Our assembly robots pick small round parts from trays and set them into fixtures.
We need a small pneumatic three-jaw gripper that centres each part as it grips.

1. Volume is 600 a year in one size. Cost matters moderately: a middle-priced tool.
2. It holds a 0.5 kg part from the outside at 6 bar, by friction of 0.2, with a threefold margin. The fingers grip 20 mm beyond the body.
3. A part already gripped stays held if the air fails.
4. Each jaw travels at least 2.5 mm, in 0.1 s or less.
5. With jaws open it fits a 45 mm circle and 60 mm of length from the mounting face. Air fittings may reach 30 mm from the centreline. Mass without fingers is 150 g at most.
6. Air is filtered, 3.5 to 8 bar, through M5 ports and 4 x 2.5 mm tubes.
7. Our adapters have three M3 threads on a 23 mm circle. They locate by two 3 mm pins, 3 mm tall, on a 24 mm circle, each midway between two screws; or by one such pin and a 17 mm spigot, 1 mm tall. Both kinds must fit. The adapter's edge may be slotted for a cable.
8. Our fingers bolt to the jaws' outer faces with two M3 screws 6 mm apart, located by 5 mm sleeves that enter 2.5 mm.
9. A 24 V input must see either open or closed jaws, using our stock switches for 4 mm round grooves.
10. It works indoors, dry, with light dust, for five million grips. Wearing parts can be changed with hand tools.
11. It carries a type plate that nothing can catch on.

# The design

Heights are from the mounting face. "Closed" means jaws in, piston down.

**1. The grip sets the force**

Three fingers share 0.5 kg x 9.81 x 3 = 14.7 N of friction. At 0.2 that is 24.5 N a jaw. The grip point lies 29.5 mm above the middle of the jaw guides, so each guide also carries about 25 x 0.0295 = 0.74 N m. That moment causes much of the friction loss. I estimate that 0.38 of the ideal force reaches the fingers, with greased steel at a friction of 0.17.

**2. A wedge that pulls as well as pushes**

A plain cone could push the jaws out, but three small springs would then have to supply the grip. I use a three-armed wedge with a T-shaped hook on each arm, running in a sloping slot in each jaw. Lifting it opens the jaws; drawing it down closes them. All three move together, which centres the part.

The hooks lean 30° from the axis. A 5.5 mm stroke gives 5.5 x tan 30° = 3.18 mm, less 0.17 mm of backlash: 3.0 mm a jaw. At 20° the same stroke gives only 2.0 mm. At 45°, with the same losses, the grip falls to about 14 N.

**3. The bore fits between the screws**

- Bore 16 with a 6 mm rod gives 17.3 N per bar closing, or 104 N at 6 bar.
- With 28 N of spring and about 18 N of seal drag, the net pull is 114 N. Each jaw gets 114 x 0.38 / (0.577 x 3) = 25 N.
- Bore 12 would give about 13 N a jaw.
- Bore 20 would cut into the mounting screw holes, whose inner edges lie 9.8 mm from the axis.

**4. Air grips, and a spring guards the grip**

Air alone could drop the part when it fails. A spring alone would need about 132 N, and opening against it would take over (132 + 18) / 20.1 = 7.5 bar. So the cylinder is double acting, with a modest closing spring.

The spring is 1.3 mm music wire, 14.8 mm outside, with 4.25 active coils. It gives 28 N closed and 44 N open. If air is lost after gripping, friction resists the jaws' retreat, so at least 28.3 / (0.577 x 3) = 16 N a jaw remains. Open, the spring is 10.55 mm long against 8.1 mm solid. Its peak shear is 1.14 x 8 x 43.6 x 13.5 / (π x 1.3³) = 778 MPa, about 36% of the wire's strength.

**5. One body holds cylinder and guides**

The housing is one piece of 6061-T6, 30 mm across and 49 mm high. A joint between cylinder and guides would add alignment error. At 600 a year it is turned from bar and milled; casting dies wouldn't pay. Hard anodising gives the steel jaws a hard track, and aluminium lets the magnet's field through to the switch.

The jaws run in T-slots 5 mm high and 6 mm wide at the neck, with 0.06 mm of play in each direction. Open, about 8 mm of each foot is still guided. Between the jaws, three notches 6 mm wide and 12 mm deep take the mounting screws' heads, so an M3 x 45 goes in from the finger side.

**6. Hardened hooks in a small space**

Jaws and wedge are case-hardened 16MnCr5, ground where they slide. At 8 bar, with no friction, each jaw sees (138 + 44) / (0.577 x 3) = 105 N. With the jaws open, the hook still overlaps the lips over 2.4 mm of height. The contact is about 6.7 mm², so the pressure is 121 / 6.7 = 18 MPa.

If one jaw meets the part alone, the hook pushes the rod sideways with about 200 N at 8 bar, friction included. A phosphor bronze bush guides the rod on both sides of its seal. It also centres the spring and stops the opening stroke.

**7. Ends of travel, seals and air**

The piston is 6061-T6, screwed to the rod. Below it, a small retainer clamps against the piston and guards a 15 x 10 x 1.5 mm ring magnet. The retainer lands on the end cap's boss when closed; the piston lands on the bush when open. Neither the cover nor the jaws take the stop. A plain boss could seal against the retainer, and the piston would then start only at (28.3 + 18) / 12.3 = 3.8 bar, above the lowest supply. So a slot 1 mm wide and 0.4 mm deep leads air from the boss's edge into the screw's recess.

Moving O-rings of 1.5 mm cord sit in 1.25 mm of room, a 17% squeeze. Still rings of 1 mm cord get 20%. The 1 mm airways enter at heights 7.2 and 26.8, while the piston seal's groove stays between 10.55 and 18.05.

At 100 mm/s the stroke takes 0.055 s. The lower airway then passes 201 x 5.5 / 0.055 = 20,100 mm³/s at about 26 m/s.

**8. Tubes, switch and dust**

Elbows keep the tubes beside the body; straight fittings would send them outward. Both ports share one flat, on which their gaskets seal. The switch slides up a groove from the mounting end, and 2.45 mm of aluminium separates it from the bore. Its lead leaves past the mounting face, so the adapter needs a notch 4.5 mm wide there.

A stainless cover lies flush on top. Each jaw has a shoulder under it that keeps the cover's slot shut as the jaw moves out. The 0.3 mm type plate sits in a pocket, below the round surface.

**Making**

- Housing: turned, milled, hard anodised; cylinder polished.
- Jaws: milled from square bar, case hardened, ground.
- Wedge with rod: turned, milled, case hardened, ground.
- Piston, retainer and end cap: turned from bar; the slot in the cap's boss milled.
- Rod bush: turned in one chucking.
- Spring: coiled, stress relieved, ends ground, phosphated.
- Cover and type plate: laser cut from sheet.
- Bought: O-rings, magnet, retaining ring, screws, elbows with nuts and gaskets, reed switch.

**Assembly**

1. Fit the rod seal in the bush. Press the bush into the housing from below, with retaining compound.
2. Start the three greased jaws from outside, about 7 mm out. Lower the wedge, rod first, onto their feet. Push each jaw in until it stops on the wedge's slope, then let the hooks draw them in.
3. Put in the spring, then the piston with its seals, magnet and retainer. Hold the wedge down and tighten the M3 screw with thread lock. The hooks keep the rod from turning.
4. Fit the end cap and retaining ring.
5. Fit the cover, type plate, switch and elbows.

For service, the retaining ring comes out and an M3 screw draws the end cap. The piston screw then frees piston, seals and spring. With the cover off too, the wedge lifts out and the jaws slide free.

**Check against the brief**

1. Volume: met by bar and sheet work. Price: not costed; to be worked out from quotes before release.
2. Payload: 3 x 25 x 0.2 = 15 N against 14.7 N. That 2% rests on estimated friction, so the margin isn't shown; the grip is to be tested. If it falls short, the hooks must lean less: 27° still leaves 2.6 mm of travel.
3. Air failure: 3 x 16 x 0.2 = 9.6 N, about twice the part's weight; to be tested.
4. Travel: met, 3.0 mm. Time: 0.055 s as set; to be tested.
5. Size: met, a 38 mm circle over the open jaws' corners, 54 mm of length, and fittings within 25 mm of the centreline. Mass: about 120 g by estimate; to be weighed.
6. Air: full opening needs (44 + 18) / 20.1 = 3.1 bar. With the boss's slot, only 37 mm² of boss could still seal, so starting from the closed stop takes at most (28.3 + 18) / (20.1 - 3.7) = 2.8 bar. Both lie under 3.5 bar, but the seal drag is an estimate: opening at 3.5 bar is to be tested. Ports and tubes: met, M5 threads and elbows for 4 x 2.5 mm tube.
7. Adapter: met, with two pin holes 4 mm deep and a 17 mm pilot 1.8 mm deep, given the notch for the lead.
8. Fingers: met, two M3 threads 6 mm apart in 5 mm seats 2.5 mm deep.
9. Signal: one switch reports open jaws, or closed ones when set 7 mm lower. The switching point is to be tested.
10. Life, and wear in dust: to be tested. Service with hand tools: met for spring, piston, piston seals, wedge and jaws; to be tested for the rod seal, deep in the bore; missed for the bush, which is pressed and bonded in. Before release it needs a hand-turned puller that takes it out through the bore and seats a new one; the bush's upper end offers it a ring only 0.6 mm wide, and whether that ring holds, the bond yields and the housing's seat survives is to be tested. The model still lacks this puller.
11. Type plate: not shown. Its long edges lie only 0.02 mm below the round surface, before any glue. The pocket must be deepened by the glue film and the milling tolerance.

**Trade-offs and open points**

- Longer fingers load the guides more and cut the grip.
- The spring keeps a grip but hardly makes one: without air it closes with only about 2 to 6 N a jaw.
- Opening force is 13 to 16 N a jaw, so gripping from inside is weaker.
- The finger sleeves leave walls of only 0.47 mm in the jaws. This stays open: the hard case could go right through them, so the seats must be masked from it or the walls proved under load.
- The jaw guides have no seals. If dust wears them too fast in the life test, they need wipers.

design.py (build123d, millimetres) builds the pieces and their assembly, and ends with product, the parts list, where each made piece names the folder of its shop programs. Its other words: bodies: what moves as one, the first standing still; joins: how the copies of a body hold; joints: a tree, each at 0 in the pose drawn; flexible: thin and springy; stops: copies that meet at the end of a range; couples: gears, screws, belts and cables; springs: their two ends; cables: drawn only; order: each copy with the way it comes from, and how far; show: about six seconds of the product at work; stands: false if it is held, hung or bolted down; mounted: what a wall, door or bench holds; part_of: the larger machine; yearly: how many are made in a year; spec: the ratings, loads, sizes and flows of such a product; aside: pushed off its place meanwhile; drives: what moves each axis; tools: tool points with their payload; tolerances: datums, sizes and fits that matter, by piece.

FILE: design.py
"""Pneumatic three-jaw centric gripper: bore 16, double acting with a closing spring, wedge-hook drive, drawn closed."""

import math

from build123d import *


# Housing; heights from its mounting face, bearings from +x
BODY_D, BODY_H, BODY_EDGE = 30, 49, 0.15
MOUNT_Z = 6
FRONT = 270
JAW_ANGLES = [(FRONT + 120 * k) % 360 for k in range(3)]
NOTCH_ANGLES = [(a + 60) % 360 for a in JAW_ANGLES]
NOTCH_W, NOTCH_DEPTH = 6, 12
BOLT_R, BOLT_HOLE = 11.5, 3.4  # ISO 273 clearance for M3
DOWEL_R, DOWEL_ANGLES, DOWEL_D, DOWEL_DEPTH = 12, JAW_ANGLES[1:], 3, 4  # H7 for ISO 2338 pins; the adapter takes both, or one and the pilot
DOWEL_DRILL, DOWEL_DRILL_DEPTH = 2.8, 5
LEAD_IN, SMALL_EDGE = 0.3, 0.2
DRILL_POINT = 118

# Jaw guides
GUIDE_Z, GUIDE_H, GUIDE_W, SLOT_W = 37, 5, 10.2, 6
GUIDE_PLAY = 0.06  # after hard anodising
POCKET_Z, POCKET_R, HUB_ROOM_D = 32.5, 10.5, 9  # room for the wedge

# Cylinder
BORE, BORE_TOP, STROKE = 16, 29.5, 5.5
SEAL_CORD, SEAL_GROOVE_W, SEAL_GROOVE_DEPTH = 1.5, 2, 1.25  # moving O-rings
STATIC_CORD, STATIC_GROOVE_W, STATIC_GROOVE_DEPTH = 1, 1.3, 0.8  # still O-rings
SEAL_RAMP = 20  # lead-in angle where an O-ring passes
CAP_SEAT_D, CAP_SEAT_Z, BORE_RAMP_L = 17, 3.7, 0.6  # its mouth is the H8 pilot for the adapter's spigot
CLIP_Z, CLIP_T, CLIP_GROOVE_D, CLIP_GROOVE_W = 1.8, 1, 17.8, 1.1  # DIN 472 17 x 1, which asks for an edge of 1.2

# Rod bush: bears the rod on both sides of its seal, centres the spring and ends the opening stroke
ROD_HOLE, ROD_PLAY = 6, 0.03
ROD_D = ROD_HOLE - ROD_PLAY
BUSH_D, BUSH_L, BUSH_SEAT_D, BUSH_PRESS = 11.6, 10, 8, 0.03
BUSH_Z = POCKET_Z - BUSH_L
ROD_GROOVE_D, ROD_GROOVE_Z = ROD_D + 2 * SEAL_GROOVE_DEPTH, 2.7

# Ports, M5 x 0.8
PORT_ANGLE, PORT_ZS = FRONT + 30, (6.5, 27.5)
FLAT_R, FLAT_W = 14.2, 9
PORT_D, PORT_PITCH, PORT_THREAD, PORT_DEPTH = 5, 0.8, 4.2, 5.4
AIRWAY_D = 1  # chokes the exhaust, so that the piston meets its stops at about 0.8 m/s at most
AIRWAY_SHIFT = 0.7  # off the ports' axes, clear of the end cap and of the spring's last coil
AIRWAY_ZS = (PORT_ZS[0] + AIRWAY_SHIFT, PORT_ZS[1] - AIRWAY_SHIFT)

# Round groove for a 4 mm switch
GROOVE_R, GROOVE_D, GROOVE_MOUTH, GROOVE_L = 12.5, 4.1, 3, 29

# Name plate
PLATE_ANGLE, PLATE_Z, PLATE_SEAT_R = FRONT - 30, 17, 14.55
PLATE_POCKET_L, PLATE_POCKET_W, PLATE_PLAY, PLATE_T = 24.2, 4.2, 0.3, 0.3

# Cover
COVER_D, COVER_T, RECESS_D, RECESS_DEPTH = 27.9, 0.91, 28.2, 0.9
COVER_SLOT_R, COVER_NOTCH_W = 8.7, 6.2
COVER_SLOT_W = 6.4  # a laser-cut edge needs this room beside the jaw
COVER_HOLE = 2.3
COVER_Z = BODY_H - RECESS_DEPTH
SCREW_R, SCREW_ANGLES = 12, [(a + 35) % 360 for a in JAW_ANGLES]
SCREW_HEAD_D, SCREW_HEAD_H, CROSS_L, CROSS_W, CROSS_TURN = 3.5, 0.5, 1.8, 0.35, 20
SCREW_D, SCREW_PITCH, SCREW_L, SCREW_THREAD, SCREW_DRILL_DEPTH, CROSS_DEPTH = 2, 0.4, 4, 4, 5.2, 1

# Jaw; x is the distance from the gripper's axis when closed
JAW_OUT, JAW_H, POST_L, FOOT_W, JAW_EDGE = 15.1, 17, 6, 10, 0.1
JAW_W, FOOT_H, JAW_Z = SLOT_W - GUIDE_PLAY, GUIDE_H - GUIDE_PLAY, GUIDE_Z + GUIDE_PLAY / 2
POST_IN = JAW_OUT - POST_L
FOOT_IN, FOOT_LEAD_IN, NECK_IN, NECK_H = 3.1, 0.5, 5.1, 10.8
RELIEF_W, RELIEF_LEAN, RELIEF_Y, RELIEF_Z = 0.8, 10, JAW_W / 2 - 0.1, FOOT_H - 0.25
FINGER_ZS, SLEEVE_D, SLEEVE_DEPTH = (7.5, 13.5), 5, 2.5  # H9 seats for the fingers' locating sleeves
M3, M3_PITCH = 3, 0.5
FINGER_THREAD, FINGER_DRILL_DEPTH = 6.5, 7.3  # the lower, blind hole

# Wedge hook
HOOK_ANGLE, HOOK_R = 30, 7.5  # lean from the axis; the pushing face's radius at the top of the guide
HOOK_W, HOOK_T, LIP_T, THROAT_W, WEB_W = 6.35, 2.6, 1.7, 3.3, 2.8  # the jaw's slot and the grooves behind the hook take a grinding wheel
LIP_RAMP, LIP_RAMP_T = 25, 1  # the lips' lead-in: its angle to the slope, and the width of its cut
HOOK_VEE = 0.8  # a vee under each arm gives the hook its lead-in
HOOK_PLAY, ARM_W, ARM_ROOT_R = 0.15, 5.7, 2.5
WEDGE_D, WEDGE_H = 22, 9
WEDGE_Z = GUIDE_Z + GUIDE_H - WEDGE_H
JAW_HOOK_Z = GUIDE_Z + GUIDE_H - JAW_Z
HOOK_RATIO = math.tan(math.radians(HOOK_ANGLE))
JAW_TRAVEL = STROKE * HOOK_RATIO
BACKLASH = HOOK_PLAY / math.cos(math.radians(HOOK_ANGLE))
LIP_R = HOOK_R - HOOK_T / math.cos(math.radians(HOOK_ANGLE))  # the lips' pulling face, at the top of the guide
HOOK_BACK_R = LIP_R + BACKLASH / 2 + WEDGE_H * HOOK_RATIO  # the hook's pulling face, at its lower end
HOOK_VEE_R = HOOK_BACK_R + LEAD_IN - HOOK_VEE

# End cap; its boss ends the closing stroke
CAP_Z = CLIP_Z + CLIP_T
CAP_L, CAP_PLAY, CAP_GROOVE_Z, BOSS_D, BOSS_L = 3.6, 0.1, 1.6, 10, 0.7
CAP_FLANGE_T = CAP_SEAT_Z - CAP_Z - CAP_PLAY
BOSS_SLOT_W, BOSS_SLOT_DEPTH = 1, 0.4  # leads air into the piston screw's recess, so that the boss can't hold the piston down
PULL_THREAD, PULL_DRILL_DEPTH = 2.5, 3.3  # a blind M3 by which it is drawn out

# Retainer, magnet and piston; the magnet lies under the seal, so that its travel is in the middle of the switch's
RETAINER_Z = CAP_Z + CAP_L + BOSS_L
RETAINER_D, RETAINER_FLANGE_T = 13, 1
SPIGOT_SEAT_D, SPIGOT_SEAT_DEPTH, SPIGOT_PLAY = 7.5, 1.5, 0.1
HEAD_D, HEAD_SUNK = 6.72, 0.2  # ISO 10642 M3
MAGNET_D, MAGNET_BORE, MAGNET_T, MAGNET_PLAY = 15, 10, 1.5, 0.15
RETAINER_L = RETAINER_FLANGE_T + MAGNET_PLAY + SPIGOT_SEAT_DEPTH  # its spigot seats in the piston, and the flange stays off the magnet
PISTON_Z = RETAINER_Z + RETAINER_L - SPIGOT_SEAT_DEPTH
PISTON_L = BUSH_Z - STROKE - PISTON_Z
PISTON_D, PISTON_GROOVE_Z, SPRING_SEAT_Z = 15.7, 2.3, 5.2
PISTON_GROOVE_D = BORE - 2 * SEAL_GROOVE_DEPTH
SOCKET_DEPTH, SOCKET_GROOVE_Z = 5.4, 6.2
SOCKET_Z, SOCKET_GROOVE_D = PISTON_L - SOCKET_DEPTH, ROD_D + 2 * STATIC_GROOVE_DEPTH
ROD_L, ROD_RAMP_L = WEDGE_Z - PISTON_Z - SOCKET_Z, 1.1
ROD_NECK_D, ROD_RELIEF_R = 5.5, 0.5
ROD_THREAD, ROD_DRILL_DEPTH = 6.7, 8

# Closing spring of music wire, ends closed and ground: 28 N with the jaws closed, 44 N with them open
SPRING_WIRE, SPRING_D, SPRING_COILS, SPRING_FREE = 1.3, 14.8, 4.25, 26.3
SPRING_Z = PISTON_Z + SPRING_SEAT_Z
SPRING_L = BORE_TOP - SPRING_Z

# Retaining ring DIN 472 17 x 1
CLIP_BACK, CLIP_OFFSET, CLIP_GAP, CLIP_LUG_D, CLIP_EYE, CLIP_LUG_ANGLE = 2.1, 0.45, 5.5, 3.4, 1.7, 30

# Elbow fitting M5 for 4 x 2.5 tube
ELBOW_TURNS = (0, -18)
CUBE, CUBE_FACE_D, GASKET_D, GASKET_T = 8, 9, 7.8, 0.4
TUBE_AXIS = GASKET_T + CUBE / 2
BARB_D, BARB_END = 2.5, 13
COLLAR_L = 0.7  # lets the corners swing clear of the housing as the elbow is screwed in
STUD_L, STUD_BORE, BARB_BORE = 3, 2, 1.6  # the short stud of M5 air fittings, 1 N m at most
NIPPLE_D, NIPPLE_PITCH, NIPPLE_END, BARB_NECK_D, BARB_STEP = 6, 0.5, 8.5, 2.9, 9.7
CONE_D, CONE_START, CONE_END = 3.4, 10.1, 11.8  # the nut's lip squeezes the tube's wall by over a quarter with 0.5 of travel left
NUT_D, NUT_START, NUT_L, NUT_EDGE = 7, 4.1, 6.8, 0.3
NUT_HOLE, NUT_LIP = 4.1, 0.8
KNURL_STARTS, KNURL_DEPTH, KNURL_W, KNURL_TWIST = 22, 0.16, 0.3, 26

# Reed switch: the maker's short form of the D-A93; the groove also takes the usual, longer one
SWITCH_D, SWITCH_L, SWITCH_Z, SWITCH_R = 4, 15, 10.5, 12.57
RIB_W, RIB_H, RIB_L, LAND_H = 2.8, 2.15, 11.1, 1.4
LAMP_W, LAMP_L, LAMP_T, LAMP_Z, LAMP_PROUD = 1.5, 3, 0.4, 5.6, 0.05
CLAMP_Z, CLAMP_HEAD_D, CLAMP_HEAD_H, CLAMP_SLOT_W, CLAMP_TURN = 13.4, 2.75, 0.4, 0.25, 45
CLAMP_D, CLAMP_PITCH, CLAMP_L, CLAMP_TIP_D, CLAMP_TIP_L = 2.5, 0.45, 4.3, 0.5, 0.8
LEAD_D, LEAD_STRAIGHT, LEAD_BEND_R, LEAD_BEND = 2.5, 2.5, 45, 18
LEAD_BORE, CORE_D = 1.9, 0.8


def ramp(length):
    """The radial rise of an O-ring's lead-in."""
    return length * math.tan(math.radians(SEAL_RAMP))


def point_length(d):
    """The length of a twist drill's point."""
    return d / 2 / math.tan(math.radians(DRILL_POINT / 2))


def polar(r, angle, z=0):
    return (r * math.cos(math.radians(angle)), r * math.sin(math.radians(angle)), z)


def side_plane(r, angle, z):
    """Faces outward from the housing: x runs round it, y up."""
    return Plane(polar(r, angle, z), x_dir=polar(1, angle + 90), z_dir=polar(1, angle))


def hook_plane(z, angle=0):
    """Square to a hook's slope: x = 0 is the pushing face, the gripper's axis lies toward -x."""
    lean = math.radians(HOOK_ANGLE)
    return Plane(polar(HOOK_R, angle, z), x_dir=polar(math.cos(lean), angle, math.sin(lean)), z_dir=polar(-math.sin(lean), angle, math.cos(lean)))


def turned(profile, mode=Mode.ADD):
    """Revolves a profile of (diameter, z) about z."""
    with BuildSketch(Plane.XZ) as section:
        Polygon(*[(d / 2, z) for d, z in profile], align=None)
    revolve(section.sketch, Axis.Z, mode=mode)


def ring_profile(inner, outer, z, width):
    return [(inner, z), (outer, z), (outer, z + width), (inner, z + width)]


def drilled(plane, *steps, pointed=True):
    """Sinks a stepped hole of (diameter, depth) under a plane; the last step ends in the drill's point."""
    outline, top = [(0, 0)], 0
    for d, depth in steps:
        outline += [(d / 2, -top), (d / 2, -depth)]
        top = depth
    outline.append((0, -top - pointed * point_length(steps[-1][0])))
    with BuildSketch(Plane(plane.origin, x_dir=plane.x_dir, z_dir=-plane.y_dir)) as section:
        Polygon(*outline, align=None)
    revolve(section.sketch, Axis(plane.origin, plane.z_dir), mode=Mode.SUBTRACT)


FROM_X = (Align.MIN, Align.CENTER)
TO_X = (Align.MAX, Align.CENTER)
ON_Z = (Align.CENTER, Align.CENTER, Align.MIN)
UNDER_Z = (Align.CENTER, Align.CENTER, Align.MAX)


def notch_sketch(width):
    """Room for the heads of the three mounting screws."""
    with BuildSketch() as notches:
        with PolarLocations(BOLT_R, 3, NOTCH_ANGLES[0]):
            Circle(width / 2)
            Rectangle(width, width, align=FROM_X)
    return notches.sketch


CYLINDER_PROFILE = [(CAP_SEAT_D + 2 * LEAD_IN, 0), (CAP_SEAT_D, LEAD_IN), (CAP_SEAT_D, CAP_SEAT_Z),
                    (BORE + 2 * ramp(BORE_RAMP_L), CAP_SEAT_Z), (BORE, CAP_SEAT_Z + BORE_RAMP_L), (BORE, BORE_TOP)]
NOTCH_EDGE_R = math.sqrt(BODY_D**2 - NOTCH_W**2) / 2 - SMALL_EDGE


def make_housing():
    with BuildPart() as housing:
        Cylinder(BODY_D / 2, BODY_H, align=ON_Z)
        chamfer(housing.edges().filter_by(GeomType.CIRCLE), BODY_EDGE)
        # Cap seat, cylinder, bush seat, room for the wedge's hub, cover recess
        turned([(0, 0), *CYLINDER_PROFILE, (BUSH_SEAT_D + 2 * LEAD_IN, BORE_TOP), (BUSH_SEAT_D, BORE_TOP + LEAD_IN), (BUSH_SEAT_D, POCKET_Z),
                (HUB_ROOM_D, POCKET_Z), (HUB_ROOM_D, COVER_Z), (RECESS_D, COVER_Z), (RECESS_D, BODY_H), (0, BODY_H)], Mode.SUBTRACT)
        turned(ring_profile(0, CLIP_GROOVE_D, CLIP_Z, CLIP_GROOVE_W), Mode.SUBTRACT)
        # T-slots
        for width, height in ((GUIDE_W, GUIDE_H), (SLOT_W, BODY_H - GUIDE_Z)):
            with BuildSketch(Plane.XY.offset(GUIDE_Z)):
                with PolarLocations(0, 3, FRONT):
                    Rectangle(BODY_D, width, align=FROM_X)
            extrude(amount=height, mode=Mode.SUBTRACT)
        # Pockets for the wedge's arms
        with BuildSketch(Plane.XY.offset(POCKET_Z)):
            with PolarLocations(POCKET_R / 2, 3, FRONT):
                SlotCenterToCenter(POCKET_R, SLOT_W)
        extrude(amount=GUIDE_Z - POCKET_Z, mode=Mode.SUBTRACT)
        # Mounting
        extrude(Plane.XY.offset(BODY_H) * notch_sketch(NOTCH_W), amount=-NOTCH_DEPTH, mode=Mode.SUBTRACT)
        with BuildSketch(Plane.XY.offset(BODY_H)):
            with PolarLocations(NOTCH_EDGE_R, 3, NOTCH_ANGLES[0]):
                Polygon((-NOTCH_W / 2, 0), (NOTCH_W / 2, -NOTCH_W), (NOTCH_W / 2, NOTCH_W), align=None)
        extrude(amount=-NOTCH_DEPTH, mode=Mode.SUBTRACT)
        with Locations(*[polar(BOLT_R, a, BODY_H - NOTCH_DEPTH) for a in NOTCH_ANGLES]):
            CounterSinkHole(BOLT_HOLE / 2, BOLT_HOLE / 2 + SMALL_EDGE, counter_sink_angle=DRILL_POINT)
        for angle in DOWEL_ANGLES:
            dowel = Plane(polar(DOWEL_R, angle), z_dir=(0, 0, -1))
            drilled(dowel, (DOWEL_DRILL, DOWEL_DRILL_DEPTH))
            with Locations(dowel):
                CounterSinkHole(DOWEL_D / 2, DOWEL_D / 2 + LEAD_IN, DOWEL_DEPTH, counter_sink_angle=90)
        # Cover screws
        for angle in SCREW_ANGLES:
            drilled(Plane(polar(SCREW_R, angle, COVER_Z)), (SCREW_D, SCREW_THREAD), (SCREW_D - SCREW_PITCH, SCREW_DRILL_DEPTH))
        # Port flat, ports and airways
        with BuildSketch(side_plane(FLAT_R, PORT_ANGLE, sum(PORT_ZS) / 2)):
            SlotCenterToCenter(PORT_ZS[1] - PORT_ZS[0], FLAT_W, rotation=90)
        extrude(amount=BODY_D / 2, mode=Mode.SUBTRACT)
        for z, airway_z in zip(PORT_ZS, AIRWAY_ZS):
            drilled(side_plane(FLAT_R, PORT_ANGLE, z), (PORT_D, PORT_THREAD), (PORT_D - PORT_PITCH, PORT_DEPTH), pointed=False)
            drilled(side_plane(FLAT_R, PORT_ANGLE, airway_z), (AIRWAY_D, PORT_DEPTH + AIRWAY_D))
        # Switch groove
        entry = Plane(polar(GROOVE_R, FRONT), x_dir=(1, 0, 0), z_dir=(0, 0, -1))
        drilled(entry, (GROOVE_D, GROOVE_L))
        with Locations(entry):  # spares the lead where it leaves the groove
            CounterSinkHole(GROOVE_D / 2, GROOVE_D / 2 + SMALL_EDGE, GROOVE_D, counter_sink_angle=90)
        with BuildSketch(side_plane(GROOVE_R, FRONT, 0)):
            SlotOverall(2 * GROOVE_L, GROOVE_MOUTH, rotation=90)
        extrude(amount=BODY_D / 2, mode=Mode.SUBTRACT)
        # Pocket for the name plate
        with BuildSketch(side_plane(PLATE_SEAT_R, PLATE_ANGLE, PLATE_Z)):
            SlotOverall(PLATE_POCKET_L, PLATE_POCKET_W, rotation=90)
        extrude(amount=BODY_D / 2, mode=Mode.SUBTRACT)
    return housing.part


def make_jaw():
    with BuildPart() as jaw:
        # Neck and post
        with BuildSketch(Plane.XZ):
            Polygon((NECK_IN, 0), (JAW_OUT, 0), (JAW_OUT, JAW_H), (POST_IN, JAW_H), (POST_IN, NECK_H), (NECK_IN, NECK_H), align=None)
        extrude(amount=JAW_W / 2, both=True)
        uprights = jaw.edges().filter_by(Axis.Z).group_by(Axis.X)
        chamfer(jaw.edges().group_by(Axis.Z)[-1] + uprights[1] + uprights[2], JAW_EDGE)
        chamfer(jaw.edges().filter_by(Axis.Z).group_by(Axis.X)[0], LEAD_IN)
        # Foot with its two guide ribs
        with BuildSketch() as foot:
            with Locations((FOOT_IN, 0)):
                Rectangle(JAW_OUT - FOOT_IN, FOOT_W, align=FROM_X)
            chamfer(foot.vertices().group_by(Axis.X)[-1], JAW_EDGE)
        extrude(amount=FOOT_H)
        chamfer(jaw.edges().filter_by(Axis.Z).group_by(Axis.X)[0], FOOT_LEAD_IN)
        # Grinding reliefs
        with BuildSketch(Plane.YZ):
            with Locations(Location((RELIEF_Y, RELIEF_Z), -RELIEF_LEAN)):
                Rectangle(RELIEF_W, RELIEF_W, align=(Align.MIN, Align.MIN))
            mirror(about=Plane.YZ)
        extrude(amount=JAW_OUT, mode=Mode.SUBTRACT)
        # Sloping T-slot for the hook: head room, throat and mouth
        with BuildSketch(hook_plane(JAW_HOOK_Z)):
            Rectangle(HOOK_T, HOOK_W, align=TO_X)
            Rectangle(HOOK_R, THROAT_W, align=TO_X)
            with Locations((-HOOK_T - LIP_T, 0)):
                Rectangle(HOOK_R, HOOK_W, align=TO_X)
        extrude(amount=JAW_H, both=True, mode=Mode.SUBTRACT)
        # Lead-in on the lips' upper ends
        with BuildSketch(Plane.XZ):
            with Locations(Location((LIP_R - LEAD_IN, JAW_HOOK_Z), HOOK_ANGLE + LIP_RAMP)):
                Rectangle(LIP_RAMP_T, HOOK_T, align=FROM_X)
        extrude(amount=HOOK_W / 2, both=True, mode=Mode.SUBTRACT)
        # Finger holes: the lower one blind, the upper one through
        for z in FINGER_ZS:
            drilled(side_plane(JAW_OUT, 0, z), (SLEEVE_D, SLEEVE_DEPTH), (M3 - M3_PITCH, FINGER_DRILL_DEPTH))
            with Locations(side_plane(JAW_OUT - SLEEVE_DEPTH, 0, z)):
                CounterSinkHole(M3 / 2, M3 / 2 + JAW_EDGE, FINGER_THREAD - SLEEVE_DEPTH, counter_sink_angle=DRILL_POINT)
        chamfer(jaw.faces().sort_by(Axis.X)[-1].edges().filter_by(GeomType.CIRCLE), JAW_EDGE)
    return jaw.part


ROD_END = -ROD_L
ROD_PROFILE = [(ROD_D - 2 * ramp(ROD_RAMP_L), ROD_END), (ROD_D, ROD_END + ROD_RAMP_L), (ROD_D, 0)]
ARM_ANGLES = (0, 120, 240)


def make_wedge():
    with BuildPart() as wedge:
        # Round blank with the rod and its grinding relief
        turned([(0, ROD_END), *ROD_PROFILE, (WEDGE_D, 0), (WEDGE_D, WEDGE_H), (0, WEDGE_H)])
        turned(ring_profile(0, ROD_NECK_D + 2 * ROD_RELIEF_R, -ROD_RELIEF_R, ROD_RELIEF_R))
        with Locations((0, 0, -ROD_RELIEF_R)):
            Torus(ROD_NECK_D / 2 + ROD_RELIEF_R, ROD_RELIEF_R, mode=Mode.SUBTRACT)
        drilled(Plane((0, 0, ROD_END), z_dir=(0, 0, -1)), (M3, ROD_THREAD), (M3 - M3_PITCH, ROD_DRILL_DEPTH))
        # The gaps between the three arms
        with BuildSketch(Plane.XY.offset(WEDGE_H)) as gaps:
            Circle(BODY_D / 2)
            with PolarLocations(0, 3):
                Rectangle(WEDGE_D, ARM_W, align=FROM_X, mode=Mode.SUBTRACT)
            fillet(gaps.vertices().sort_by_distance((0, 0, 0))[:3], ARM_ROOT_R)
        extrude(amount=-WEDGE_H - ROD_RELIEF_R, mode=Mode.SUBTRACT)
        # Each arm's sloping face, the two grooves that leave its hook, and the hook's lead-in
        for angle in ARM_ANGLES:
            with BuildSketch(hook_plane(WEDGE_H, angle)):
                with Locations((-HOOK_PLAY / 2, 0)):
                    Rectangle(WEDGE_H, FOOT_W, align=FROM_X)
                with Locations((HOOK_PLAY / 2 - HOOK_T, 0)):
                    with GridLocations(0, WEB_W + ARM_W, 1, 2):
                        Rectangle(HOOK_T, ARM_W, align=TO_X)
            extrude(amount=WEDGE_D, both=True, mode=Mode.SUBTRACT)
            with BuildSketch(Plane(polar(HOOK_VEE_R, angle), x_dir=polar(1, angle), z_dir=polar(1, angle - 90))):
                Polygon((-HOOK_VEE, 0), (HOOK_VEE, 0), (0, HOOK_VEE), align=None)
            extrude(amount=ARM_W, both=True, mode=Mode.SUBTRACT)
    return wedge.part


BUSH_FIT_D, BUSH_SHOULDER_Z = BUSH_SEAT_D + BUSH_PRESS, BORE_TOP - BUSH_Z
BUSH_PROFILE = [(BUSH_D - 2 * LEAD_IN, 0), (BUSH_D, LEAD_IN), (BUSH_D, BUSH_SHOULDER_Z), (BUSH_FIT_D, BUSH_SHOULDER_Z),
                (BUSH_FIT_D, BUSH_L - LEAD_IN), (BUSH_FIT_D - 2 * ramp(LEAD_IN), BUSH_L)]


def make_rod_bush():
    with BuildPart() as bush:
        turned([(0, 0), *BUSH_PROFILE, (0, BUSH_L)])
        with Locations(-Plane.XY, Plane.XY.offset(BUSH_L)):
            CounterSinkHole(ROD_HOLE / 2, ROD_HOLE / 2 + LEAD_IN, counter_sink_angle=90)
        turned(ring_profile(0, ROD_GROOVE_D, ROD_GROOVE_Z, SEAL_GROOVE_W), Mode.SUBTRACT)
    return bush.part


def make_closing_spring():
    with BuildPart() as spring:
        turned(ring_profile(SPRING_D - 2 * SPRING_WIRE, SPRING_D, 0, SPRING_L))
    return spring.part


HUB_D = MAGNET_BORE - MAGNET_PLAY
PISTON_PROFILE = [(HUB_D - 2 * SMALL_EDGE, 0), (HUB_D, SMALL_EDGE), (HUB_D, MAGNET_T), (PISTON_D - 2 * SMALL_EDGE, MAGNET_T), (PISTON_D, MAGNET_T + SMALL_EDGE),
                  (PISTON_D, SPRING_SEAT_Z - LEAD_IN), (PISTON_D - 2 * LEAD_IN, SPRING_SEAT_Z),
                  (BUSH_D, SPRING_SEAT_Z), (BUSH_D, PISTON_L - LEAD_IN), (BUSH_D - 2 * LEAD_IN, PISTON_L)]
SOCKET_PROFILE = [(ROD_HOLE, SOCKET_Z), (ROD_HOLE, PISTON_L - LEAD_IN), (ROD_HOLE + 2 * LEAD_IN, PISTON_L)]


def make_piston():
    with BuildPart() as piston:
        # Magnet's hub, skirt with the seal's groove, spring's hub
        turned([(0, 0), *PISTON_PROFILE, (0, PISTON_L)])
        turned(ring_profile(PISTON_GROOVE_D, BORE, PISTON_GROOVE_Z, SEAL_GROOVE_W), Mode.SUBTRACT)
        # Socket for the rod, with its seal's groove
        turned([(0, SOCKET_Z), *SOCKET_PROFILE, (0, PISTON_L)], Mode.SUBTRACT)
        turned(ring_profile(0, SOCKET_GROOVE_D, SOCKET_GROOVE_Z, STATIC_GROOVE_W), Mode.SUBTRACT)
        with Locations(-Plane.XY):
            CounterBoreHole(BOLT_HOLE / 2, SPIGOT_SEAT_D / 2, SPIGOT_SEAT_DEPTH)
    return piston.part


SPIGOT_D = SPIGOT_SEAT_D - SPIGOT_PLAY
RETAINER_PROFILE = [(RETAINER_D, 0), (RETAINER_D, RETAINER_FLANGE_T), (SPIGOT_D, RETAINER_FLANGE_T),
                    (SPIGOT_D, RETAINER_L - LEAD_IN), (SPIGOT_D - 2 * LEAD_IN, RETAINER_L)]


def make_magnet_retainer():
    with BuildPart() as retainer:
        turned([(0, 0), *RETAINER_PROFILE, (0, RETAINER_L)])
        with Locations(-Plane.XY):
            CounterSinkHole(BOLT_HOLE / 2, HEAD_D / 2 + HEAD_SUNK, counter_sink_angle=90)
    return retainer.part


CAP_D, CAP_FLANGE_D, CAP_GROOVE_D = BORE - CAP_PLAY, CAP_SEAT_D - 2 * CAP_PLAY, BORE - 2 * STATIC_GROOVE_DEPTH
CAP_PROFILE = [(CAP_FLANGE_D, 0), (CAP_FLANGE_D, CAP_FLANGE_T), (CAP_D, CAP_FLANGE_T), (CAP_D, CAP_L - SMALL_EDGE), (CAP_D - 2 * SMALL_EDGE, CAP_L),
               (BOSS_D, CAP_L), (BOSS_D, CAP_L + BOSS_L)]


def make_end_cap():
    with BuildPart() as cap:
        turned([(0, 0), *CAP_PROFILE, (0, CAP_L + BOSS_L)])
        turned(ring_profile(CAP_GROOVE_D, BORE, CAP_GROOVE_Z, STATIC_GROOVE_W), Mode.SUBTRACT)
        # Air slot, from the boss's edge to under the screw's recess
        with BuildSketch(Plane.XY.offset(CAP_L + BOSS_L)):
            with Locations((BOSS_D / 2, 0)):
                SlotOverall(BOSS_D / 2, BOSS_SLOT_W)
        extrude(amount=-BOSS_SLOT_DEPTH, mode=Mode.SUBTRACT)
        drilled(-Plane.XY, (M3, PULL_THREAD), (M3 - M3_PITCH, PULL_DRILL_DEPTH), pointed=False)
    return cap.part


def make_cover():
    notches = notch_sketch(COVER_NOTCH_W)
    with BuildPart() as cover:
        with BuildSketch():
            Circle(COVER_D / 2)
            add(notches, mode=Mode.SUBTRACT)
            with PolarLocations(COVER_SLOT_R, 3, FRONT):
                Rectangle(COVER_D, COVER_SLOT_W, align=FROM_X, mode=Mode.SUBTRACT)
            with PolarLocations(SCREW_R, 3, SCREW_ANGLES[0]):
                Circle(COVER_HOLE / 2, mode=Mode.SUBTRACT)
        extrude(amount=COVER_T)
    return cover.part


PLATE_L, PLATE_W = PLATE_POCKET_L - PLATE_PLAY, PLATE_POCKET_W - PLATE_PLAY


def make_name_plate():
    with BuildPart() as plate:
        with BuildSketch():
            SlotOverall(PLATE_L, PLATE_W, rotation=90)
        extrude(amount=PLATE_T)
    return plate.part


def make_cover_screw():
    with BuildPart() as screw:
        Cylinder(SCREW_HEAD_D / 2, SCREW_HEAD_H, align=ON_Z)
        fillet(screw.edges().group_by(Axis.Z)[-1], JAW_EDGE)
        Cylinder(SCREW_D / 2, SCREW_L, align=UNDER_Z)
        chamfer(screw.edges().group_by(Axis.Z)[0], SMALL_EDGE)
        # Cross recess
        for plane in (Plane.XZ, Plane.YZ):
            with BuildSketch(plane):
                with Locations((0, SCREW_HEAD_H)):
                    Polygon((CROSS_L / 2, 0), (-CROSS_L / 2, 0), (-CROSS_W, -CROSS_DEPTH), (CROSS_W, -CROSS_DEPTH), align=None)
            extrude(amount=CROSS_W / 2, both=True, mode=Mode.SUBTRACT)
        with Locations((0, 0, SCREW_HEAD_H)):
            Cone(CROSS_L / 6, CROSS_L / 4, CROSS_DEPTH, align=UNDER_Z, mode=Mode.SUBTRACT)
    return screw.part


def make_piston_screw(length=10, key=2, key_depth=1.2):  # ISO 10642 M3 x 10
    with BuildPart() as screw:
        turned([(0, -length), (M3 - 2 * LEAD_IN, -length), (M3, LEAD_IN - length), (M3, (M3 - HEAD_D) / 2), (HEAD_D, 0), (0, 0)])
        with BuildSketch():
            RegularPolygon(key / 2, 6, major_radius=False)
        extrude(amount=-key_depth, mode=Mode.SUBTRACT)
    return screw.part


def make_o_ring(bore, cord):
    with BuildPart() as ring:
        Torus((bore + cord) / 2, cord / 2)
    return ring.part


def make_magnet():
    with BuildPart() as magnet:
        turned(ring_profile(MAGNET_BORE, MAGNET_D, 0, MAGNET_T))
    return magnet.part


def make_retaining_ring():
    with BuildPart() as clip:
        with BuildSketch():
            Circle(CLIP_GROOVE_D / 2)
            with Locations((CLIP_OFFSET, 0)):
                Circle(CLIP_GROOVE_D / 2 - CLIP_BACK + CLIP_OFFSET, mode=Mode.SUBTRACT)
            Rectangle(CLIP_GROOVE_D, CLIP_GAP, align=FROM_X, mode=Mode.SUBTRACT)
            with Locations(*[polar((CAP_FLANGE_D - CLIP_LUG_D) / 2, side * CLIP_LUG_ANGLE) for side in (1, -1)]):
                Circle(CLIP_LUG_D / 2)
                Circle(CLIP_EYE / 2, mode=Mode.SUBTRACT)
        extrude(amount=CLIP_T)
    return clip.part


def make_elbow():
    """The stud points to -z, the barb to +x; z = 0 is the port's face."""
    half, face_r = CUBE / 2, CUBE_FACE_D / 2
    tube_axis = Axis((0, 0, TUBE_AXIS), (1, 0, 0))
    with BuildPart() as elbow:
        # Square bar, chamfered at both ends
        with Locations((0, 0, TUBE_AXIS)):
            Box(CUBE, CUBE, CUBE)
        with BuildSketch(Plane.XY.offset(TUBE_AXIS)):
            Polygon((-half, 0), (half, 0), (half, face_r), (0, face_r + half), (-half, face_r), align=None)
        revolve(axis=tube_axis, mode=Mode.INTERSECT)
        # Threaded nipple, cone and barb
        with BuildSketch(Plane.XY.offset(TUBE_AXIS)):
            Polygon((half, 0), (BARB_END, 0), (BARB_END, BARB_D / 2), (CONE_END, BARB_D / 2), (CONE_START, CONE_D / 2),
                    (BARB_STEP, CONE_D / 2), (BARB_STEP, BARB_NECK_D / 2), (NIPPLE_END, BARB_NECK_D / 2),
                    (NIPPLE_END, NIPPLE_D / 2), (half, NIPPLE_D / 2), align=None)
        revolve(axis=tube_axis)
        # Sealing collar and stud
        turned(ring_profile(GASKET_D, 2 * CUBE, GASKET_T, COLLAR_L), Mode.SUBTRACT)
        turned([(0, -STUD_L), (PORT_D - 2 * LEAD_IN, -STUD_L), (PORT_D, LEAD_IN - STUD_L), (PORT_D, GASKET_T), (0, GASKET_T)])
        # Air passage
        drilled(Plane((0, 0, -STUD_L), z_dir=(0, 0, -1)), (STUD_BORE, STUD_L + TUBE_AXIS + STUD_BORE / 2))
        drilled(side_plane(BARB_END, 0, TUBE_AXIS), (BARB_BORE, BARB_END), pointed=False)
    return elbow.part


def make_gasket():
    with BuildPart() as gasket:
        turned(ring_profile(PORT_D, GASKET_D, 0, GASKET_T))
    return gasket.part


def make_tube_nut():
    with BuildSketch() as knurl:
        with PolarLocations(NUT_D / 2, KNURL_STARTS):
            Polygon((-KNURL_DEPTH, 0), (KNURL_DEPTH, -KNURL_W), (KNURL_DEPTH, KNURL_W), align=None)
    with BuildPart() as nut:
        Cylinder(NUT_D / 2, NUT_L, align=ON_Z, rotation=(0, 0, 90 / KNURL_STARTS))
        chamfer(nut.edges().filter_by(GeomType.CIRCLE), NUT_EDGE)
        # Diamond knurl: right-hand and left-hand grooves
        for hand in (1, -1):
            add([Solid.extrude_linear_with_rotation(vee, (0, 0, 0), (0, 0, NUT_L), hand * KNURL_TWIST) for vee in knurl.faces()], mode=Mode.SUBTRACT)
        with Locations(-Plane.XY):
            CounterBoreHole(NUT_HOLE / 2, NIPPLE_D / 2, NUT_L - NUT_LIP)
    return nut.part


def make_switch():
    """Its face looks along +x; the lead leaves at z = 0."""
    with BuildPart() as switch:
        Cylinder(SWITCH_D / 2, SWITCH_L, align=ON_Z)
        split(bisect_by=Plane.YZ.offset(LAND_H), keep=Keep.BOTTOM)
        with BuildSketch():
            Rectangle(RIB_H, RIB_W, align=FROM_X)
        extrude(amount=RIB_L)
        with BuildSketch(side_plane(RIB_H + LAMP_PROUD, 0, LAMP_Z)):
            Rectangle(LAMP_W, LAMP_L)
        extrude(amount=-LAMP_T, mode=Mode.SUBTRACT)
        with Locations(side_plane(LAND_H, 0, CLAMP_Z)):
            Hole(CLAMP_D / 2)
    return switch.part


def lead_point(angle):
    """A point on the bend of the switch's lead, from where it leaves the switch."""
    return (LEAD_BEND_R * (1 - math.cos(math.radians(angle))), 0, -LEAD_STRAIGHT - LEAD_BEND_R * math.sin(math.radians(angle)))


def make_switch_lead():  # the sheath, drawn only where it leaves the gripper
    with BuildPart() as lead:
        with BuildLine():
            straight = Line((0, 0, 0), lead_point(0))
            TangentArc(straight @ 1, lead_point(2 * LEAD_BEND), tangent=straight % 1)
        with BuildSketch():
            Circle(LEAD_D / 2)
            Circle(LEAD_BORE / 2, mode=Mode.SUBTRACT)
        sweep()
        split(bisect_by=Plane.XY.offset(-SWITCH_Z - MOUNT_Z))
    return lead.part


def make_switch_lens():
    with BuildPart() as lens:
        Box(LAMP_W, LAMP_L, LAMP_T, align=UNDER_Z)
    return lens.part


def make_switch_screw():
    with BuildPart() as screw:
        turned([(0, 0), (CLAMP_TIP_D, 0), (CLAMP_D, CLAMP_TIP_L), (CLAMP_D, CLAMP_L - CLAMP_HEAD_H),
                (CLAMP_HEAD_D, CLAMP_L - CLAMP_HEAD_H), (CLAMP_HEAD_D, CLAMP_L), (0, CLAMP_L)])
        with Locations((0, 0, CLAMP_L)):
            Box(SWITCH_D, CLAMP_SLOT_W, LEAD_IN, align=UNDER_Z, mode=Mode.SUBTRACT)
    return screw.part

if __name__ == "__main__":
    base = Pos(0, 0, MOUNT_Z)
    jaw, cover_screw, elbow, gasket, tube_nut = make_jaw(), make_cover_screw(), make_elbow(), make_gasket(), make_tube_nut()
    ports = [base * side_plane(FLAT_R, PORT_ANGLE, z).location * Rot(0, 0, turn) for z, turn in zip(PORT_ZS, ELBOW_TURNS)]
    assembly = Compound(children=[
        base * make_housing(),  # Housing-1
        *[base * Pos(0, 0, JAW_Z) * Rot(0, 0, a) * jaw for a in JAW_ANGLES],  # Jaw
        base * Pos(0, 0, WEDGE_Z) * Rot(0, 0, FRONT) * make_wedge(),  # Wedge-1
        base * Pos(0, 0, PISTON_Z) * make_piston(),  # Piston-1
        base * Pos(0, 0, PISTON_Z) * make_magnet(),  # Magnet-1
        base * Pos(0, 0, RETAINER_Z) * make_magnet_retainer(),  # Magnet retainer-1
        base * Pos(0, 0, BUSH_Z) * make_rod_bush(),  # Rod bush-1
        base * Pos(0, 0, SPRING_Z) * make_closing_spring(),  # Closing spring-1
        base * Pos(0, 0, RETAINER_Z + HEAD_SUNK) * Rot(180, 0, 0) * make_piston_screw(),  # Piston screw, thread lock-1
        base * Pos(0, 0, PISTON_Z + PISTON_GROOVE_Z + SEAL_GROOVE_W / 2) * make_o_ring(BORE - 2 * SEAL_CORD, SEAL_CORD),  # Piston seal-1
        base * Pos(0, 0, PISTON_Z + SOCKET_GROOVE_Z + STATIC_GROOVE_W / 2) * make_o_ring(ROD_HOLE, STATIC_CORD),  # Spigot seal-1
        base * Pos(0, 0, BUSH_Z + ROD_GROOVE_Z + SEAL_GROOVE_W / 2) * make_o_ring(ROD_HOLE, SEAL_CORD),  # Rod seal-1
        base * Pos(0, 0, CAP_Z + CAP_GROOVE_Z + STATIC_GROOVE_W / 2) * make_o_ring(BORE - 2 * STATIC_CORD, STATIC_CORD),  # Cap seal-1
        base * Pos(0, 0, CAP_Z) * make_end_cap(),  # End cap-1
        base * Pos(0, 0, CLIP_Z) * make_retaining_ring(),  # Retaining ring-1
        base * Pos(0, 0, COVER_Z) * make_cover(),  # Cover-1
        *[base * Pos(polar(SCREW_R, a, COVER_Z + COVER_T)) * Rot(0, 0, CROSS_TURN) * cover_screw for a in SCREW_ANGLES],  # Cover screw, thread lock
        base * side_plane(PLATE_SEAT_R, PLATE_ANGLE, PLATE_Z).location * make_name_plate(),  # Name plate-1
        *[port * elbow for port in ports],  # Elbow
        *[port * gasket for port in ports],  # Gasket
        *[port * Pos(NUT_START, 0, TUBE_AXIS) * Rot(0, 90, 0) * tube_nut for port in ports],  # Tube nut
        base * Pos(polar(SWITCH_R, FRONT, SWITCH_Z)) * Rot(0, 0, FRONT) * make_switch(),  # Switch-1
        base * Pos(polar(SWITCH_R, FRONT, SWITCH_Z)) * make_switch_lead(),  # Switch lead-1
        base * side_plane(SWITCH_R + RIB_H + LAMP_PROUD, FRONT, SWITCH_Z + LAMP_Z).location * make_switch_lens(),  # Switch lens-1
        base * side_plane(GROOVE_R - GROOVE_D / 2, FRONT, SWITCH_Z + CLAMP_Z).location * Rot(0, 0, CLAMP_TURN) * make_switch_screw(),  # Switch screw-1
    ])


def thread(male, d, pitch, start, end):
    return {"male": male, "d": d, "pitch": pitch, "from": start, "to": end}


def tube_way(turn):
    """The direction of an elbow's barb."""
    return polar(math.cos(math.radians(turn)), PORT_ANGLE + 90, math.sin(math.radians(turn)))


def core(colour, side):
    """One of the two cores in the switch's lead."""
    start = Vector(0, side * LEAD_BORE / 4 - SWITCH_R, MOUNT_Z + SWITCH_Z)
    bend = [["housing", list(start + lead_point(a)), [math.tan(math.radians(a)), 0, -1]] for a in (0, LEAD_BEND / 2, LEAD_BEND)]
    return {"d": CORE_D, "finish": f"{colour} plastic", "through": [["housing", list(start), [0, 0, -1]], *bend]}


def diameter(d, z, size, **more):
    """The fit of a round face about z."""
    return {"at": [d / 2, 0, z], "size": size, **more}


def flat(at, place, **more):
    return {"at": list(at), "place": place, **more}


# The efficiency is that of greased hooks and guides (friction 0.17), with fingers that grip 20 above the housing.
RATED_BAR, MOST_BAR, SEAL_DRAG, EFFICIENCY, SHEAR_MODULUS = 6, 8, 18, 0.38, 81000
PAYLOAD_KG = 0.5  # held three times over by fingers with a friction of 0.2; without air, the spring keeps 16 N a jaw, which holds it twice over
NEWTONS_A_BAR = math.pi / 4 * (BORE**2 - ROD_HOLE**2) / 10
SPRING_RATE = SHEAR_MODULUS * SPRING_WIRE**4 / (8 * (SPRING_D - SPRING_WIRE)**3 * SPRING_COILS)
SPRING_CLOSED, SPRING_OPEN = (SPRING_RATE * (SPRING_FREE - SPRING_L + lift) for lift in (0, STROKE))
JAW_FORCE = round((RATED_BAR * NEWTONS_A_BAR + SPRING_CLOSED - SEAL_DRAG) * EFFICIENCY / HOOK_RATIO / 3)
JAW_LOAD = round((MOST_BAR * NEWTONS_A_BAR + SPRING_OPEN) / HOOK_RATIO / 3)  # without any friction
UP, DOWN = [0, 0, 1], [0, 0, -1]
JAWS = list(enumerate(JAW_ANGLES, 1))
LIP_Y = (THROAT_W + ARM_W) / 4
ELBOW = "elbow fitting M5 with knurled nut, for 4 x 2.5 tube, 10 bar"
SWITCH = "reed switch, D-A93 type, 15 long, 24 V DC 40 mA, with two-core lead"

product = {
    "name": "Pneumatic three-jaw gripper, bore 16",
    "yearly": 600,
    "pieces": {
        "Housing": {"folder": "housing", "material": "aluminium 6061-T6", "finish": "#3c3c3a hard anodised aluminium"},
        "Jaw": {"folder": "jaw", "material": "case-hardening steel 16MnCr5", "finish": "steel"},
        "Wedge": {"folder": "wedge", "material": "case-hardening steel 16MnCr5", "finish": "steel"},
        "Piston": {"folder": "piston", "material": "aluminium 6061-T6", "finish": "aluminium"},
        "Magnet retainer": {"folder": "magnet_retainer", "material": "aluminium 6061-T6", "finish": "aluminium"},
        "Rod bush": {"folder": "rod_bush", "material": "phosphor bronze", "finish": "bronze"},
        "Closing spring": {"folder": "closing_spring", "material": "spring steel", "finish": "blackened steel"},
        "End cap": {"folder": "end_cap", "material": "aluminium 6061-T6", "finish": "aluminium"},
        "Cover": {"folder": "cover", "material": "stainless steel 304", "finish": "#56595c stainless steel"},
        "Name plate": {"folder": "name_plate", "material": "aluminium 5052-H32", "finish": "#2a30b8 anodised aluminium"},
        "Cover screw, thread lock": {"bought": "thin-head cross screw M2x4, head 3.5 x 0.5", "material": "stainless steel 304", "finish": "stainless steel",
                        "threads": [thread(True, SCREW_D, SCREW_PITCH, [0, 0, 0], [0, 0, -SCREW_L])]},
        "Piston screw, thread lock": {"bought": "ISO10642 M3x10"},
        "Piston seal": {"bought": "ORING 13x1.5", "material": "rubber NBR"},
        "Rod seal": {"bought": "ORING 6x1.5", "material": "rubber NBR"},
        "Cap seal": {"bought": "ORING 14x1", "material": "rubber NBR"},
        "Spigot seal": {"bought": "ORING 6x1", "material": "rubber NBR"},
        "Magnet": {"bought": "ring magnet NdFeB 15 x 10 x 1.5, axial", "material": "NdFeB", "finish": "nickel", "grams": 1.1},
        "Retaining ring": {"bought": "internal circlip DIN 472 17x1", "material": "spring steel", "finish": "blackened steel", "flexible": True},
        "Elbow": {"bought": ELBOW, "material": "brass C360", "finish": "nickel",
                  "threads": [thread(True, PORT_D, PORT_PITCH, [0, 0, 0], [0, 0, -STUD_L]),
                              thread(True, NIPPLE_D, NIPPLE_PITCH, [CUBE / 2, 0, TUBE_AXIS], [NIPPLE_END, 0, TUBE_AXIS])]},
        "Tube nut": {"bought": ELBOW, "material": "brass C360", "finish": "chrome",
                     "threads": [thread(False, NIPPLE_D, NIPPLE_PITCH, [0, 0, 0], [0, 0, NUT_L - NUT_LIP])]},
        "Gasket": {"bought": "sealing washer M5, 7.8 x 5 x 0.4", "material": "PA6", "finish": "black plastic"},
        "Switch": {"bought": SWITCH, "material": "PBT-GF30", "finish": "#4a4b4b plastic",
                   "threads": [thread(False, CLAMP_D, CLAMP_PITCH, [LAND_H, 0, CLAMP_Z], [-SWITCH_D / 2, 0, CLAMP_Z])]},
        "Switch lead": {"bought": SWITCH, "material": "PVC", "finish": "#38383a plastic"},
        "Switch lens": {"bought": SWITCH, "material": "PC", "finish": "#f00808 plastic"},
        "Switch screw": {"bought": SWITCH, "material": "stainless steel 304", "finish": "stainless steel",
                         "threads": [thread(True, CLAMP_D, CLAMP_PITCH, [0, 0, CLAMP_L - CLAMP_HEAD_H], [0, 0, 0])]},
    },
    "bodies": {
        "housing": ["Housing-1"],
        "piston": ["Piston-1", "Wedge-1", "Magnet-1", "Magnet retainer-1", "Piston seal-1", "Spigot seal-1", "Piston screw, thread lock-1"],
        **{f"jaw {n}": [f"Jaw-{n}"] for n, _ in JAWS},
    },
    "joins": [["Name plate-1", "Housing-1", "glue"], ["Magnet-1", "Piston-1", "glue"], ["Rod bush-1", "Housing-1", "press"]],
    "joints": [
        {"name": "stroke", "type": "slide", "on": "housing", "moves": "piston", "at": [0, 0, MOUNT_Z + BORE_TOP], "axis": UP, "range": [0, STROKE]},
        # The hooks' backlash takes 0.17 of this range, which leaves each jaw 3.0
        *[{"name": f"jaw {n}", "type": "slide", "on": "housing", "moves": f"jaw {n}", "at": polar(POST_IN, a, MOUNT_Z + GUIDE_Z + GUIDE_H / 2),
           "axis": polar(1, a), "range": [0, JAW_TRAVEL]} for n, a in JAWS],
    ],
    "couples": [{"follows": f"jaw {n}", "drive": "stroke", "ratio": HOOK_RATIO, "between": [f"Jaw-{n}", "Wedge-1"]} for n, _ in JAWS],
    "stops": [{"joint": "stroke", "at": 0, "between": ["Magnet retainer-1", "End cap-1"]},
              {"joint": "stroke", "at": STROKE, "between": ["Piston-1", "Rod bush-1"]}],
    "springs": [{"copy": "Closing spring-1", "from": ["housing", [0, 0, MOUNT_Z + BORE_TOP]], "to": ["piston", [0, 0, MOUNT_Z + SPRING_Z]]}],
    # The air's closing force at 6 and 8 bar, before spring and seal drag. The speed is as set on the valve's throttles
    "drives": [{"joint": "stroke", "by": ["Housing-1", "Piston-1"], "rated": round(RATED_BAR * NEWTONS_A_BAR), "peak": int(MOST_BAR * NEWTONS_A_BAR), "speed": 100}],
    "tools": [{"on": "Jaw-1", "at": polar(POST_IN, FRONT, MOUNT_Z + JAW_Z + JAW_H), "payload_kg": PAYLOAD_KG}],
    # Air: 3.5 to 8 bar from the robot's 5/2 valve (spring and seals take 3.1 to open fully); the lower elbow opens the jaws, the upper one closes them.
    # Rail: 24 V DC, 40 mA at most, from the controller's input. The lead's brown and blue cores put the reed switch in series with it.
    # As clamped, the switch reports open jaws; 7 further down its groove, closed ones.
    # The adapter needs a notch 4.5 wide under the groove, for the lead and for changing the switch.
    "cables": [core("brown", 1), core("blue", -1)],
    "order": [
        {"put": ["Housing-1"]},  # cylinder, seals, bush, guides and hooks are greased
        {"group": "bush", "steps": [{"put": ["Rod bush-1"]}, {"put": ["Rod seal-1"], "from": DOWN, "travel": 6}]},  # folded into its groove
        {"put": ["@bush"], "from": DOWN, "travel": 35},  # pressed to its shoulder with anaerobic retaining compound, which seals the seat
        *[{"put": [f"Jaw-{n}"], "from": polar(1, a), "travel": 14} for n, a in JAWS],
        # The jaws wait 6.5 to 7.5 out. The rod finds its bush, the arms find the slots, and the wedge comes to rest on the three feet.
        # Each jaw in turn is pushed in until its slope stops on the wedge's, 5.1 out, which sets the hook over its slot.
        {"put": ["Wedge-1"], "from": UP, "travel": 45, "aside": {f"Jaw-{n}": polar(WEDGE_D / 2 - FOOT_IN, a) for n, a in JAWS}},
        {"put": ["Closing spring-1"], "from": DOWN, "travel": 30},
        {"group": "piston", "steps": [
            {"put": ["Piston-1"]},
            {"put": ["Piston seal-1"], "from": UP, "travel": 8},
            {"put": ["Spigot seal-1"], "from": UP, "travel": 5},
            {"put": ["Magnet-1"], "from": DOWN, "travel": 6},
            {"put": ["Magnet retainer-1"], "from": DOWN, "travel": 5}]},
        {"put": ["@piston"], "from": DOWN, "travel": 20},
        # With the wedge held down, the screw catches at 13 N of the spring and draws the piston home; 1 N m
        {"put": ["Piston screw, thread lock-1"], "from": DOWN, "travel": 20},
        {"group": "cap", "steps": [{"put": ["End cap-1"]}, {"put": ["Cap seal-1"], "from": UP, "travel": 5}]},
        {"put": ["@cap"], "from": DOWN, "travel": 8},
        {"put": ["Retaining ring-1"], "from": DOWN, "travel": 5},  # squeezed with pliers
        {"put": ["Cover-1"], "from": UP, "travel": 8},
        {"put": [f"Cover screw, thread lock-{n}" for n, _ in JAWS], "from": UP, "travel": 10},
        {"put": ["Name plate-1"], "from": polar(1, PLATE_ANGLE), "travel": 3},
        {"put": ["Switch-1", "Switch lead-1", "Switch lens-1", "Switch screw-1"], "from": DOWN, "travel": 28},
        *[step for n in (1, 2) for step in (
            {"group": f"elbow {n}", "steps": [{"put": [f"Elbow-{n}"]}, {"put": [f"Gasket-{n}"], "from": polar(-1, PORT_ANGLE), "travel": 5}]},
            {"put": [f"@elbow {n}"], "from": polar(1, PORT_ANGLE), "travel": 6})],
        *[{"put": [f"Tube nut-{n}"], "from": tube_way(turn), "travel": 10} for n, turn in enumerate(ELBOW_TURNS, 1)],
    ],
    "show": [{"move": {"stroke": STROKE}, "seconds": 1.4}, {"move": {"stroke": STROKE / 4}, "seconds": 1.2}, {"move": {"stroke": STROKE / 4}, "seconds": 0.8},
             {"move": {"stroke": STROKE}, "seconds": 1.2}, {"move": {"stroke": 0}, "seconds": 1.4}],
    # All sizes hold as finished, after anodising and the cylinder's polish. The guides share one floor; each of the three roofs lies over two ribs.
    # The O-rings' grooves are H9 and h9, as in ISO 3601-2.
    "tolerances": {
        "Housing": {"general": "ISO 2768-mK",
                    "datums": [polar(BOLT_R, 0), [BORE / 2, 0, BORE_TOP / 2], polar(DOWEL_R, DOWEL_ANGLES[0], DOWEL_DEPTH / 2)],
                    "features": [diameter(BORE, BORE_TOP / 2, "H8", ra=0.4),
                                 diameter(CAP_SEAT_D, CLIP_Z / 2, "H8", position=0.03),
                                 diameter(CLIP_GROOVE_D, CLIP_Z + CLIP_T / 2, "H11"),
                                 diameter(BUSH_SEAT_D, (BORE_TOP + POCKET_Z) / 2, "H7", position=0.03),
                                 *[{"at": polar(DOWEL_R, a, DOWEL_DEPTH / 2), "size": "H7", "position": 0.05} for a in DOWEL_ANGLES],
                                 flat(polar(BODY_D / 2 - 1, FRONT, GUIDE_Z), 0.02),
                                 *[flat(side_plane(POST_IN, a, GUIDE_Z + GUIDE_H).from_local_coords((GUIDE_W / 2 - 1, 0)), 0.02) for a in JAW_ANGLES],
                                 *[flat(side_plane(POST_IN, a, COVER_Z - 1).from_local_coords((side * SLOT_W / 2, 0)), 0.02)
                                   for a in JAW_ANGLES for side in (1, -1)]]},
        "Jaw": {"general": "ISO 2768-fH",
                "datums": [[JAW_OUT - 1, 0, 0], [POST_IN + 1, JAW_W / 2, NECK_H], [JAW_OUT, 0, FOOT_H / 2]],
                "features": [*[{"at": [JAW_OUT - SLEEVE_DEPTH / 2, 0, z], "size": "H9", "position": 0.05} for z in FINGER_ZS],
                             *[flat((POST_IN, side * (FOOT_W / 2 - LEAD_IN), FOOT_H), 0.01) for side in (1, -1)],
                             flat((POST_IN + 1, -JAW_W / 2, NECK_H), 0.01),
                             *[flat(hook_plane(JAW_HOOK_Z).from_local_coords((x, y, -HOOK_T)), 0.01, ra=0.4)
                               for x, y in ((0, 0), (-HOOK_T, LIP_Y), (-HOOK_T, -LIP_Y))]]},
        "Wedge": {"general": "ISO 2768-fH",
                  "datums": [[ROD_D / 2, 0, ROD_END / 2], [(M3 + ROD_D) / 4, 0, ROD_END], [HOOK_R / 2, ARM_W / 2, 1]],
                  "features": [diameter(ROD_D, ROD_END / 2, "h6", ra=0.2),
                               *[flat(hook_plane(WEDGE_H, a).from_local_coords((x, y, -HOOK_T)), 0.01, ra=0.4) for a in ARM_ANGLES
                                 for x, y in ((-HOOK_PLAY / 2, 0), (HOOK_PLAY / 2 - HOOK_T, LIP_Y), (HOOK_PLAY / 2 - HOOK_T, -LIP_Y))]]},
        "Rod bush": {"general": "ISO 2768-fH",
                     "datums": [[BUSH_D / 2 - 1, 0, BUSH_SHOULDER_Z], [BUSH_FIT_D / 2, 0, BUSH_L - 2]],
                     "features": [diameter(BUSH_FIT_D, BUSH_L - 2, "js7"),
                                  *[diameter(ROD_HOLE, z, "H7", position=0.02, ra=0.8) for z in (ROD_GROOVE_Z / 2, BUSH_L - 2)],
                                  diameter(ROD_GROOVE_D, ROD_GROOVE_Z + SEAL_GROOVE_W / 2, "H9", ra=0.8)]},
        "Piston": {"general": "ISO 2768-fH",
                   "datums": [[(BOLT_HOLE + ROD_HOLE) / 4, 0, SOCKET_Z], [ROD_HOLE / 2, 0, SOCKET_Z + 2]],
                   "features": [diameter(ROD_HOLE, SOCKET_Z + 2, "H8"),
                                diameter(SOCKET_GROOVE_D, SOCKET_GROOVE_Z + STATIC_GROOVE_W / 2, "H9", ra=1.6),
                                diameter(PISTON_D, PISTON_GROOVE_Z - LEAD_IN, "h9"),
                                diameter(PISTON_GROOVE_D, PISTON_GROOVE_Z + SEAL_GROOVE_W / 2, "h9", position=0.03, ra=0.8)]},
        "End cap": {"general": "ISO 2768-fH",
                    "datums": [[0, 0, CAP_L + BOSS_L], [CAP_D / 2, 0, CAP_GROOVE_Z - LEAD_IN]],
                    "features": [diameter(CAP_D, CAP_GROOVE_Z - LEAD_IN, "h9"), diameter(CAP_GROOVE_D, CAP_GROOVE_Z + STATIC_GROOVE_W / 2, "h9", ra=1.6)]},
    },
    "stands": False,
    "mounted": ["Housing-1"],  # by three M3 x 45 cap screws, which belong to the robot's adapter
    "part_of": "robot arm",
    "spec": {
        "grams": 120,
        "volts": 24,
        "flows": [{"of": "air", "bar": RATED_BAR, "bore": AIRWAY_D, "out": polar(BORE / 2 - LEAD_IN, PORT_ANGLE, MOUNT_Z + airway_z),
                   "in": list(Vector(polar(FLAT_R + TUBE_AXIS, PORT_ANGLE, MOUNT_Z + z)) + Vector(tube_way(turn)) * (BARB_END - 1))}
                  for z, airway_z, turn in zip(PORT_ZS, AIRWAY_ZS, ELBOW_TURNS)],
        "mates": [["Housing-1", f"PCD {2 * BOLT_R:g}"], ["Housing-1", "M5"], ["Jaw-1", "M3"]],
        "work": [{"drive": "stroke", "by": "fluid", "out": "jaw 1", "travel": round(JAW_TRAVEL - BACKLASH, 1), "newtons": JAW_FORCE, "rated": round(RATED_BAR * NEWTONS_A_BAR)}],
        "loads": [{"in": "Housing-1", "bar": MOST_BAR},
                  *[{"on": f"Jaw-{n}", "newtons": JAW_LOAD, "way": polar(1, a), "at": polar(POST_IN, a, MOUNT_Z + JAW_Z + JAW_H)} for n, a in JAWS]],
    },
}
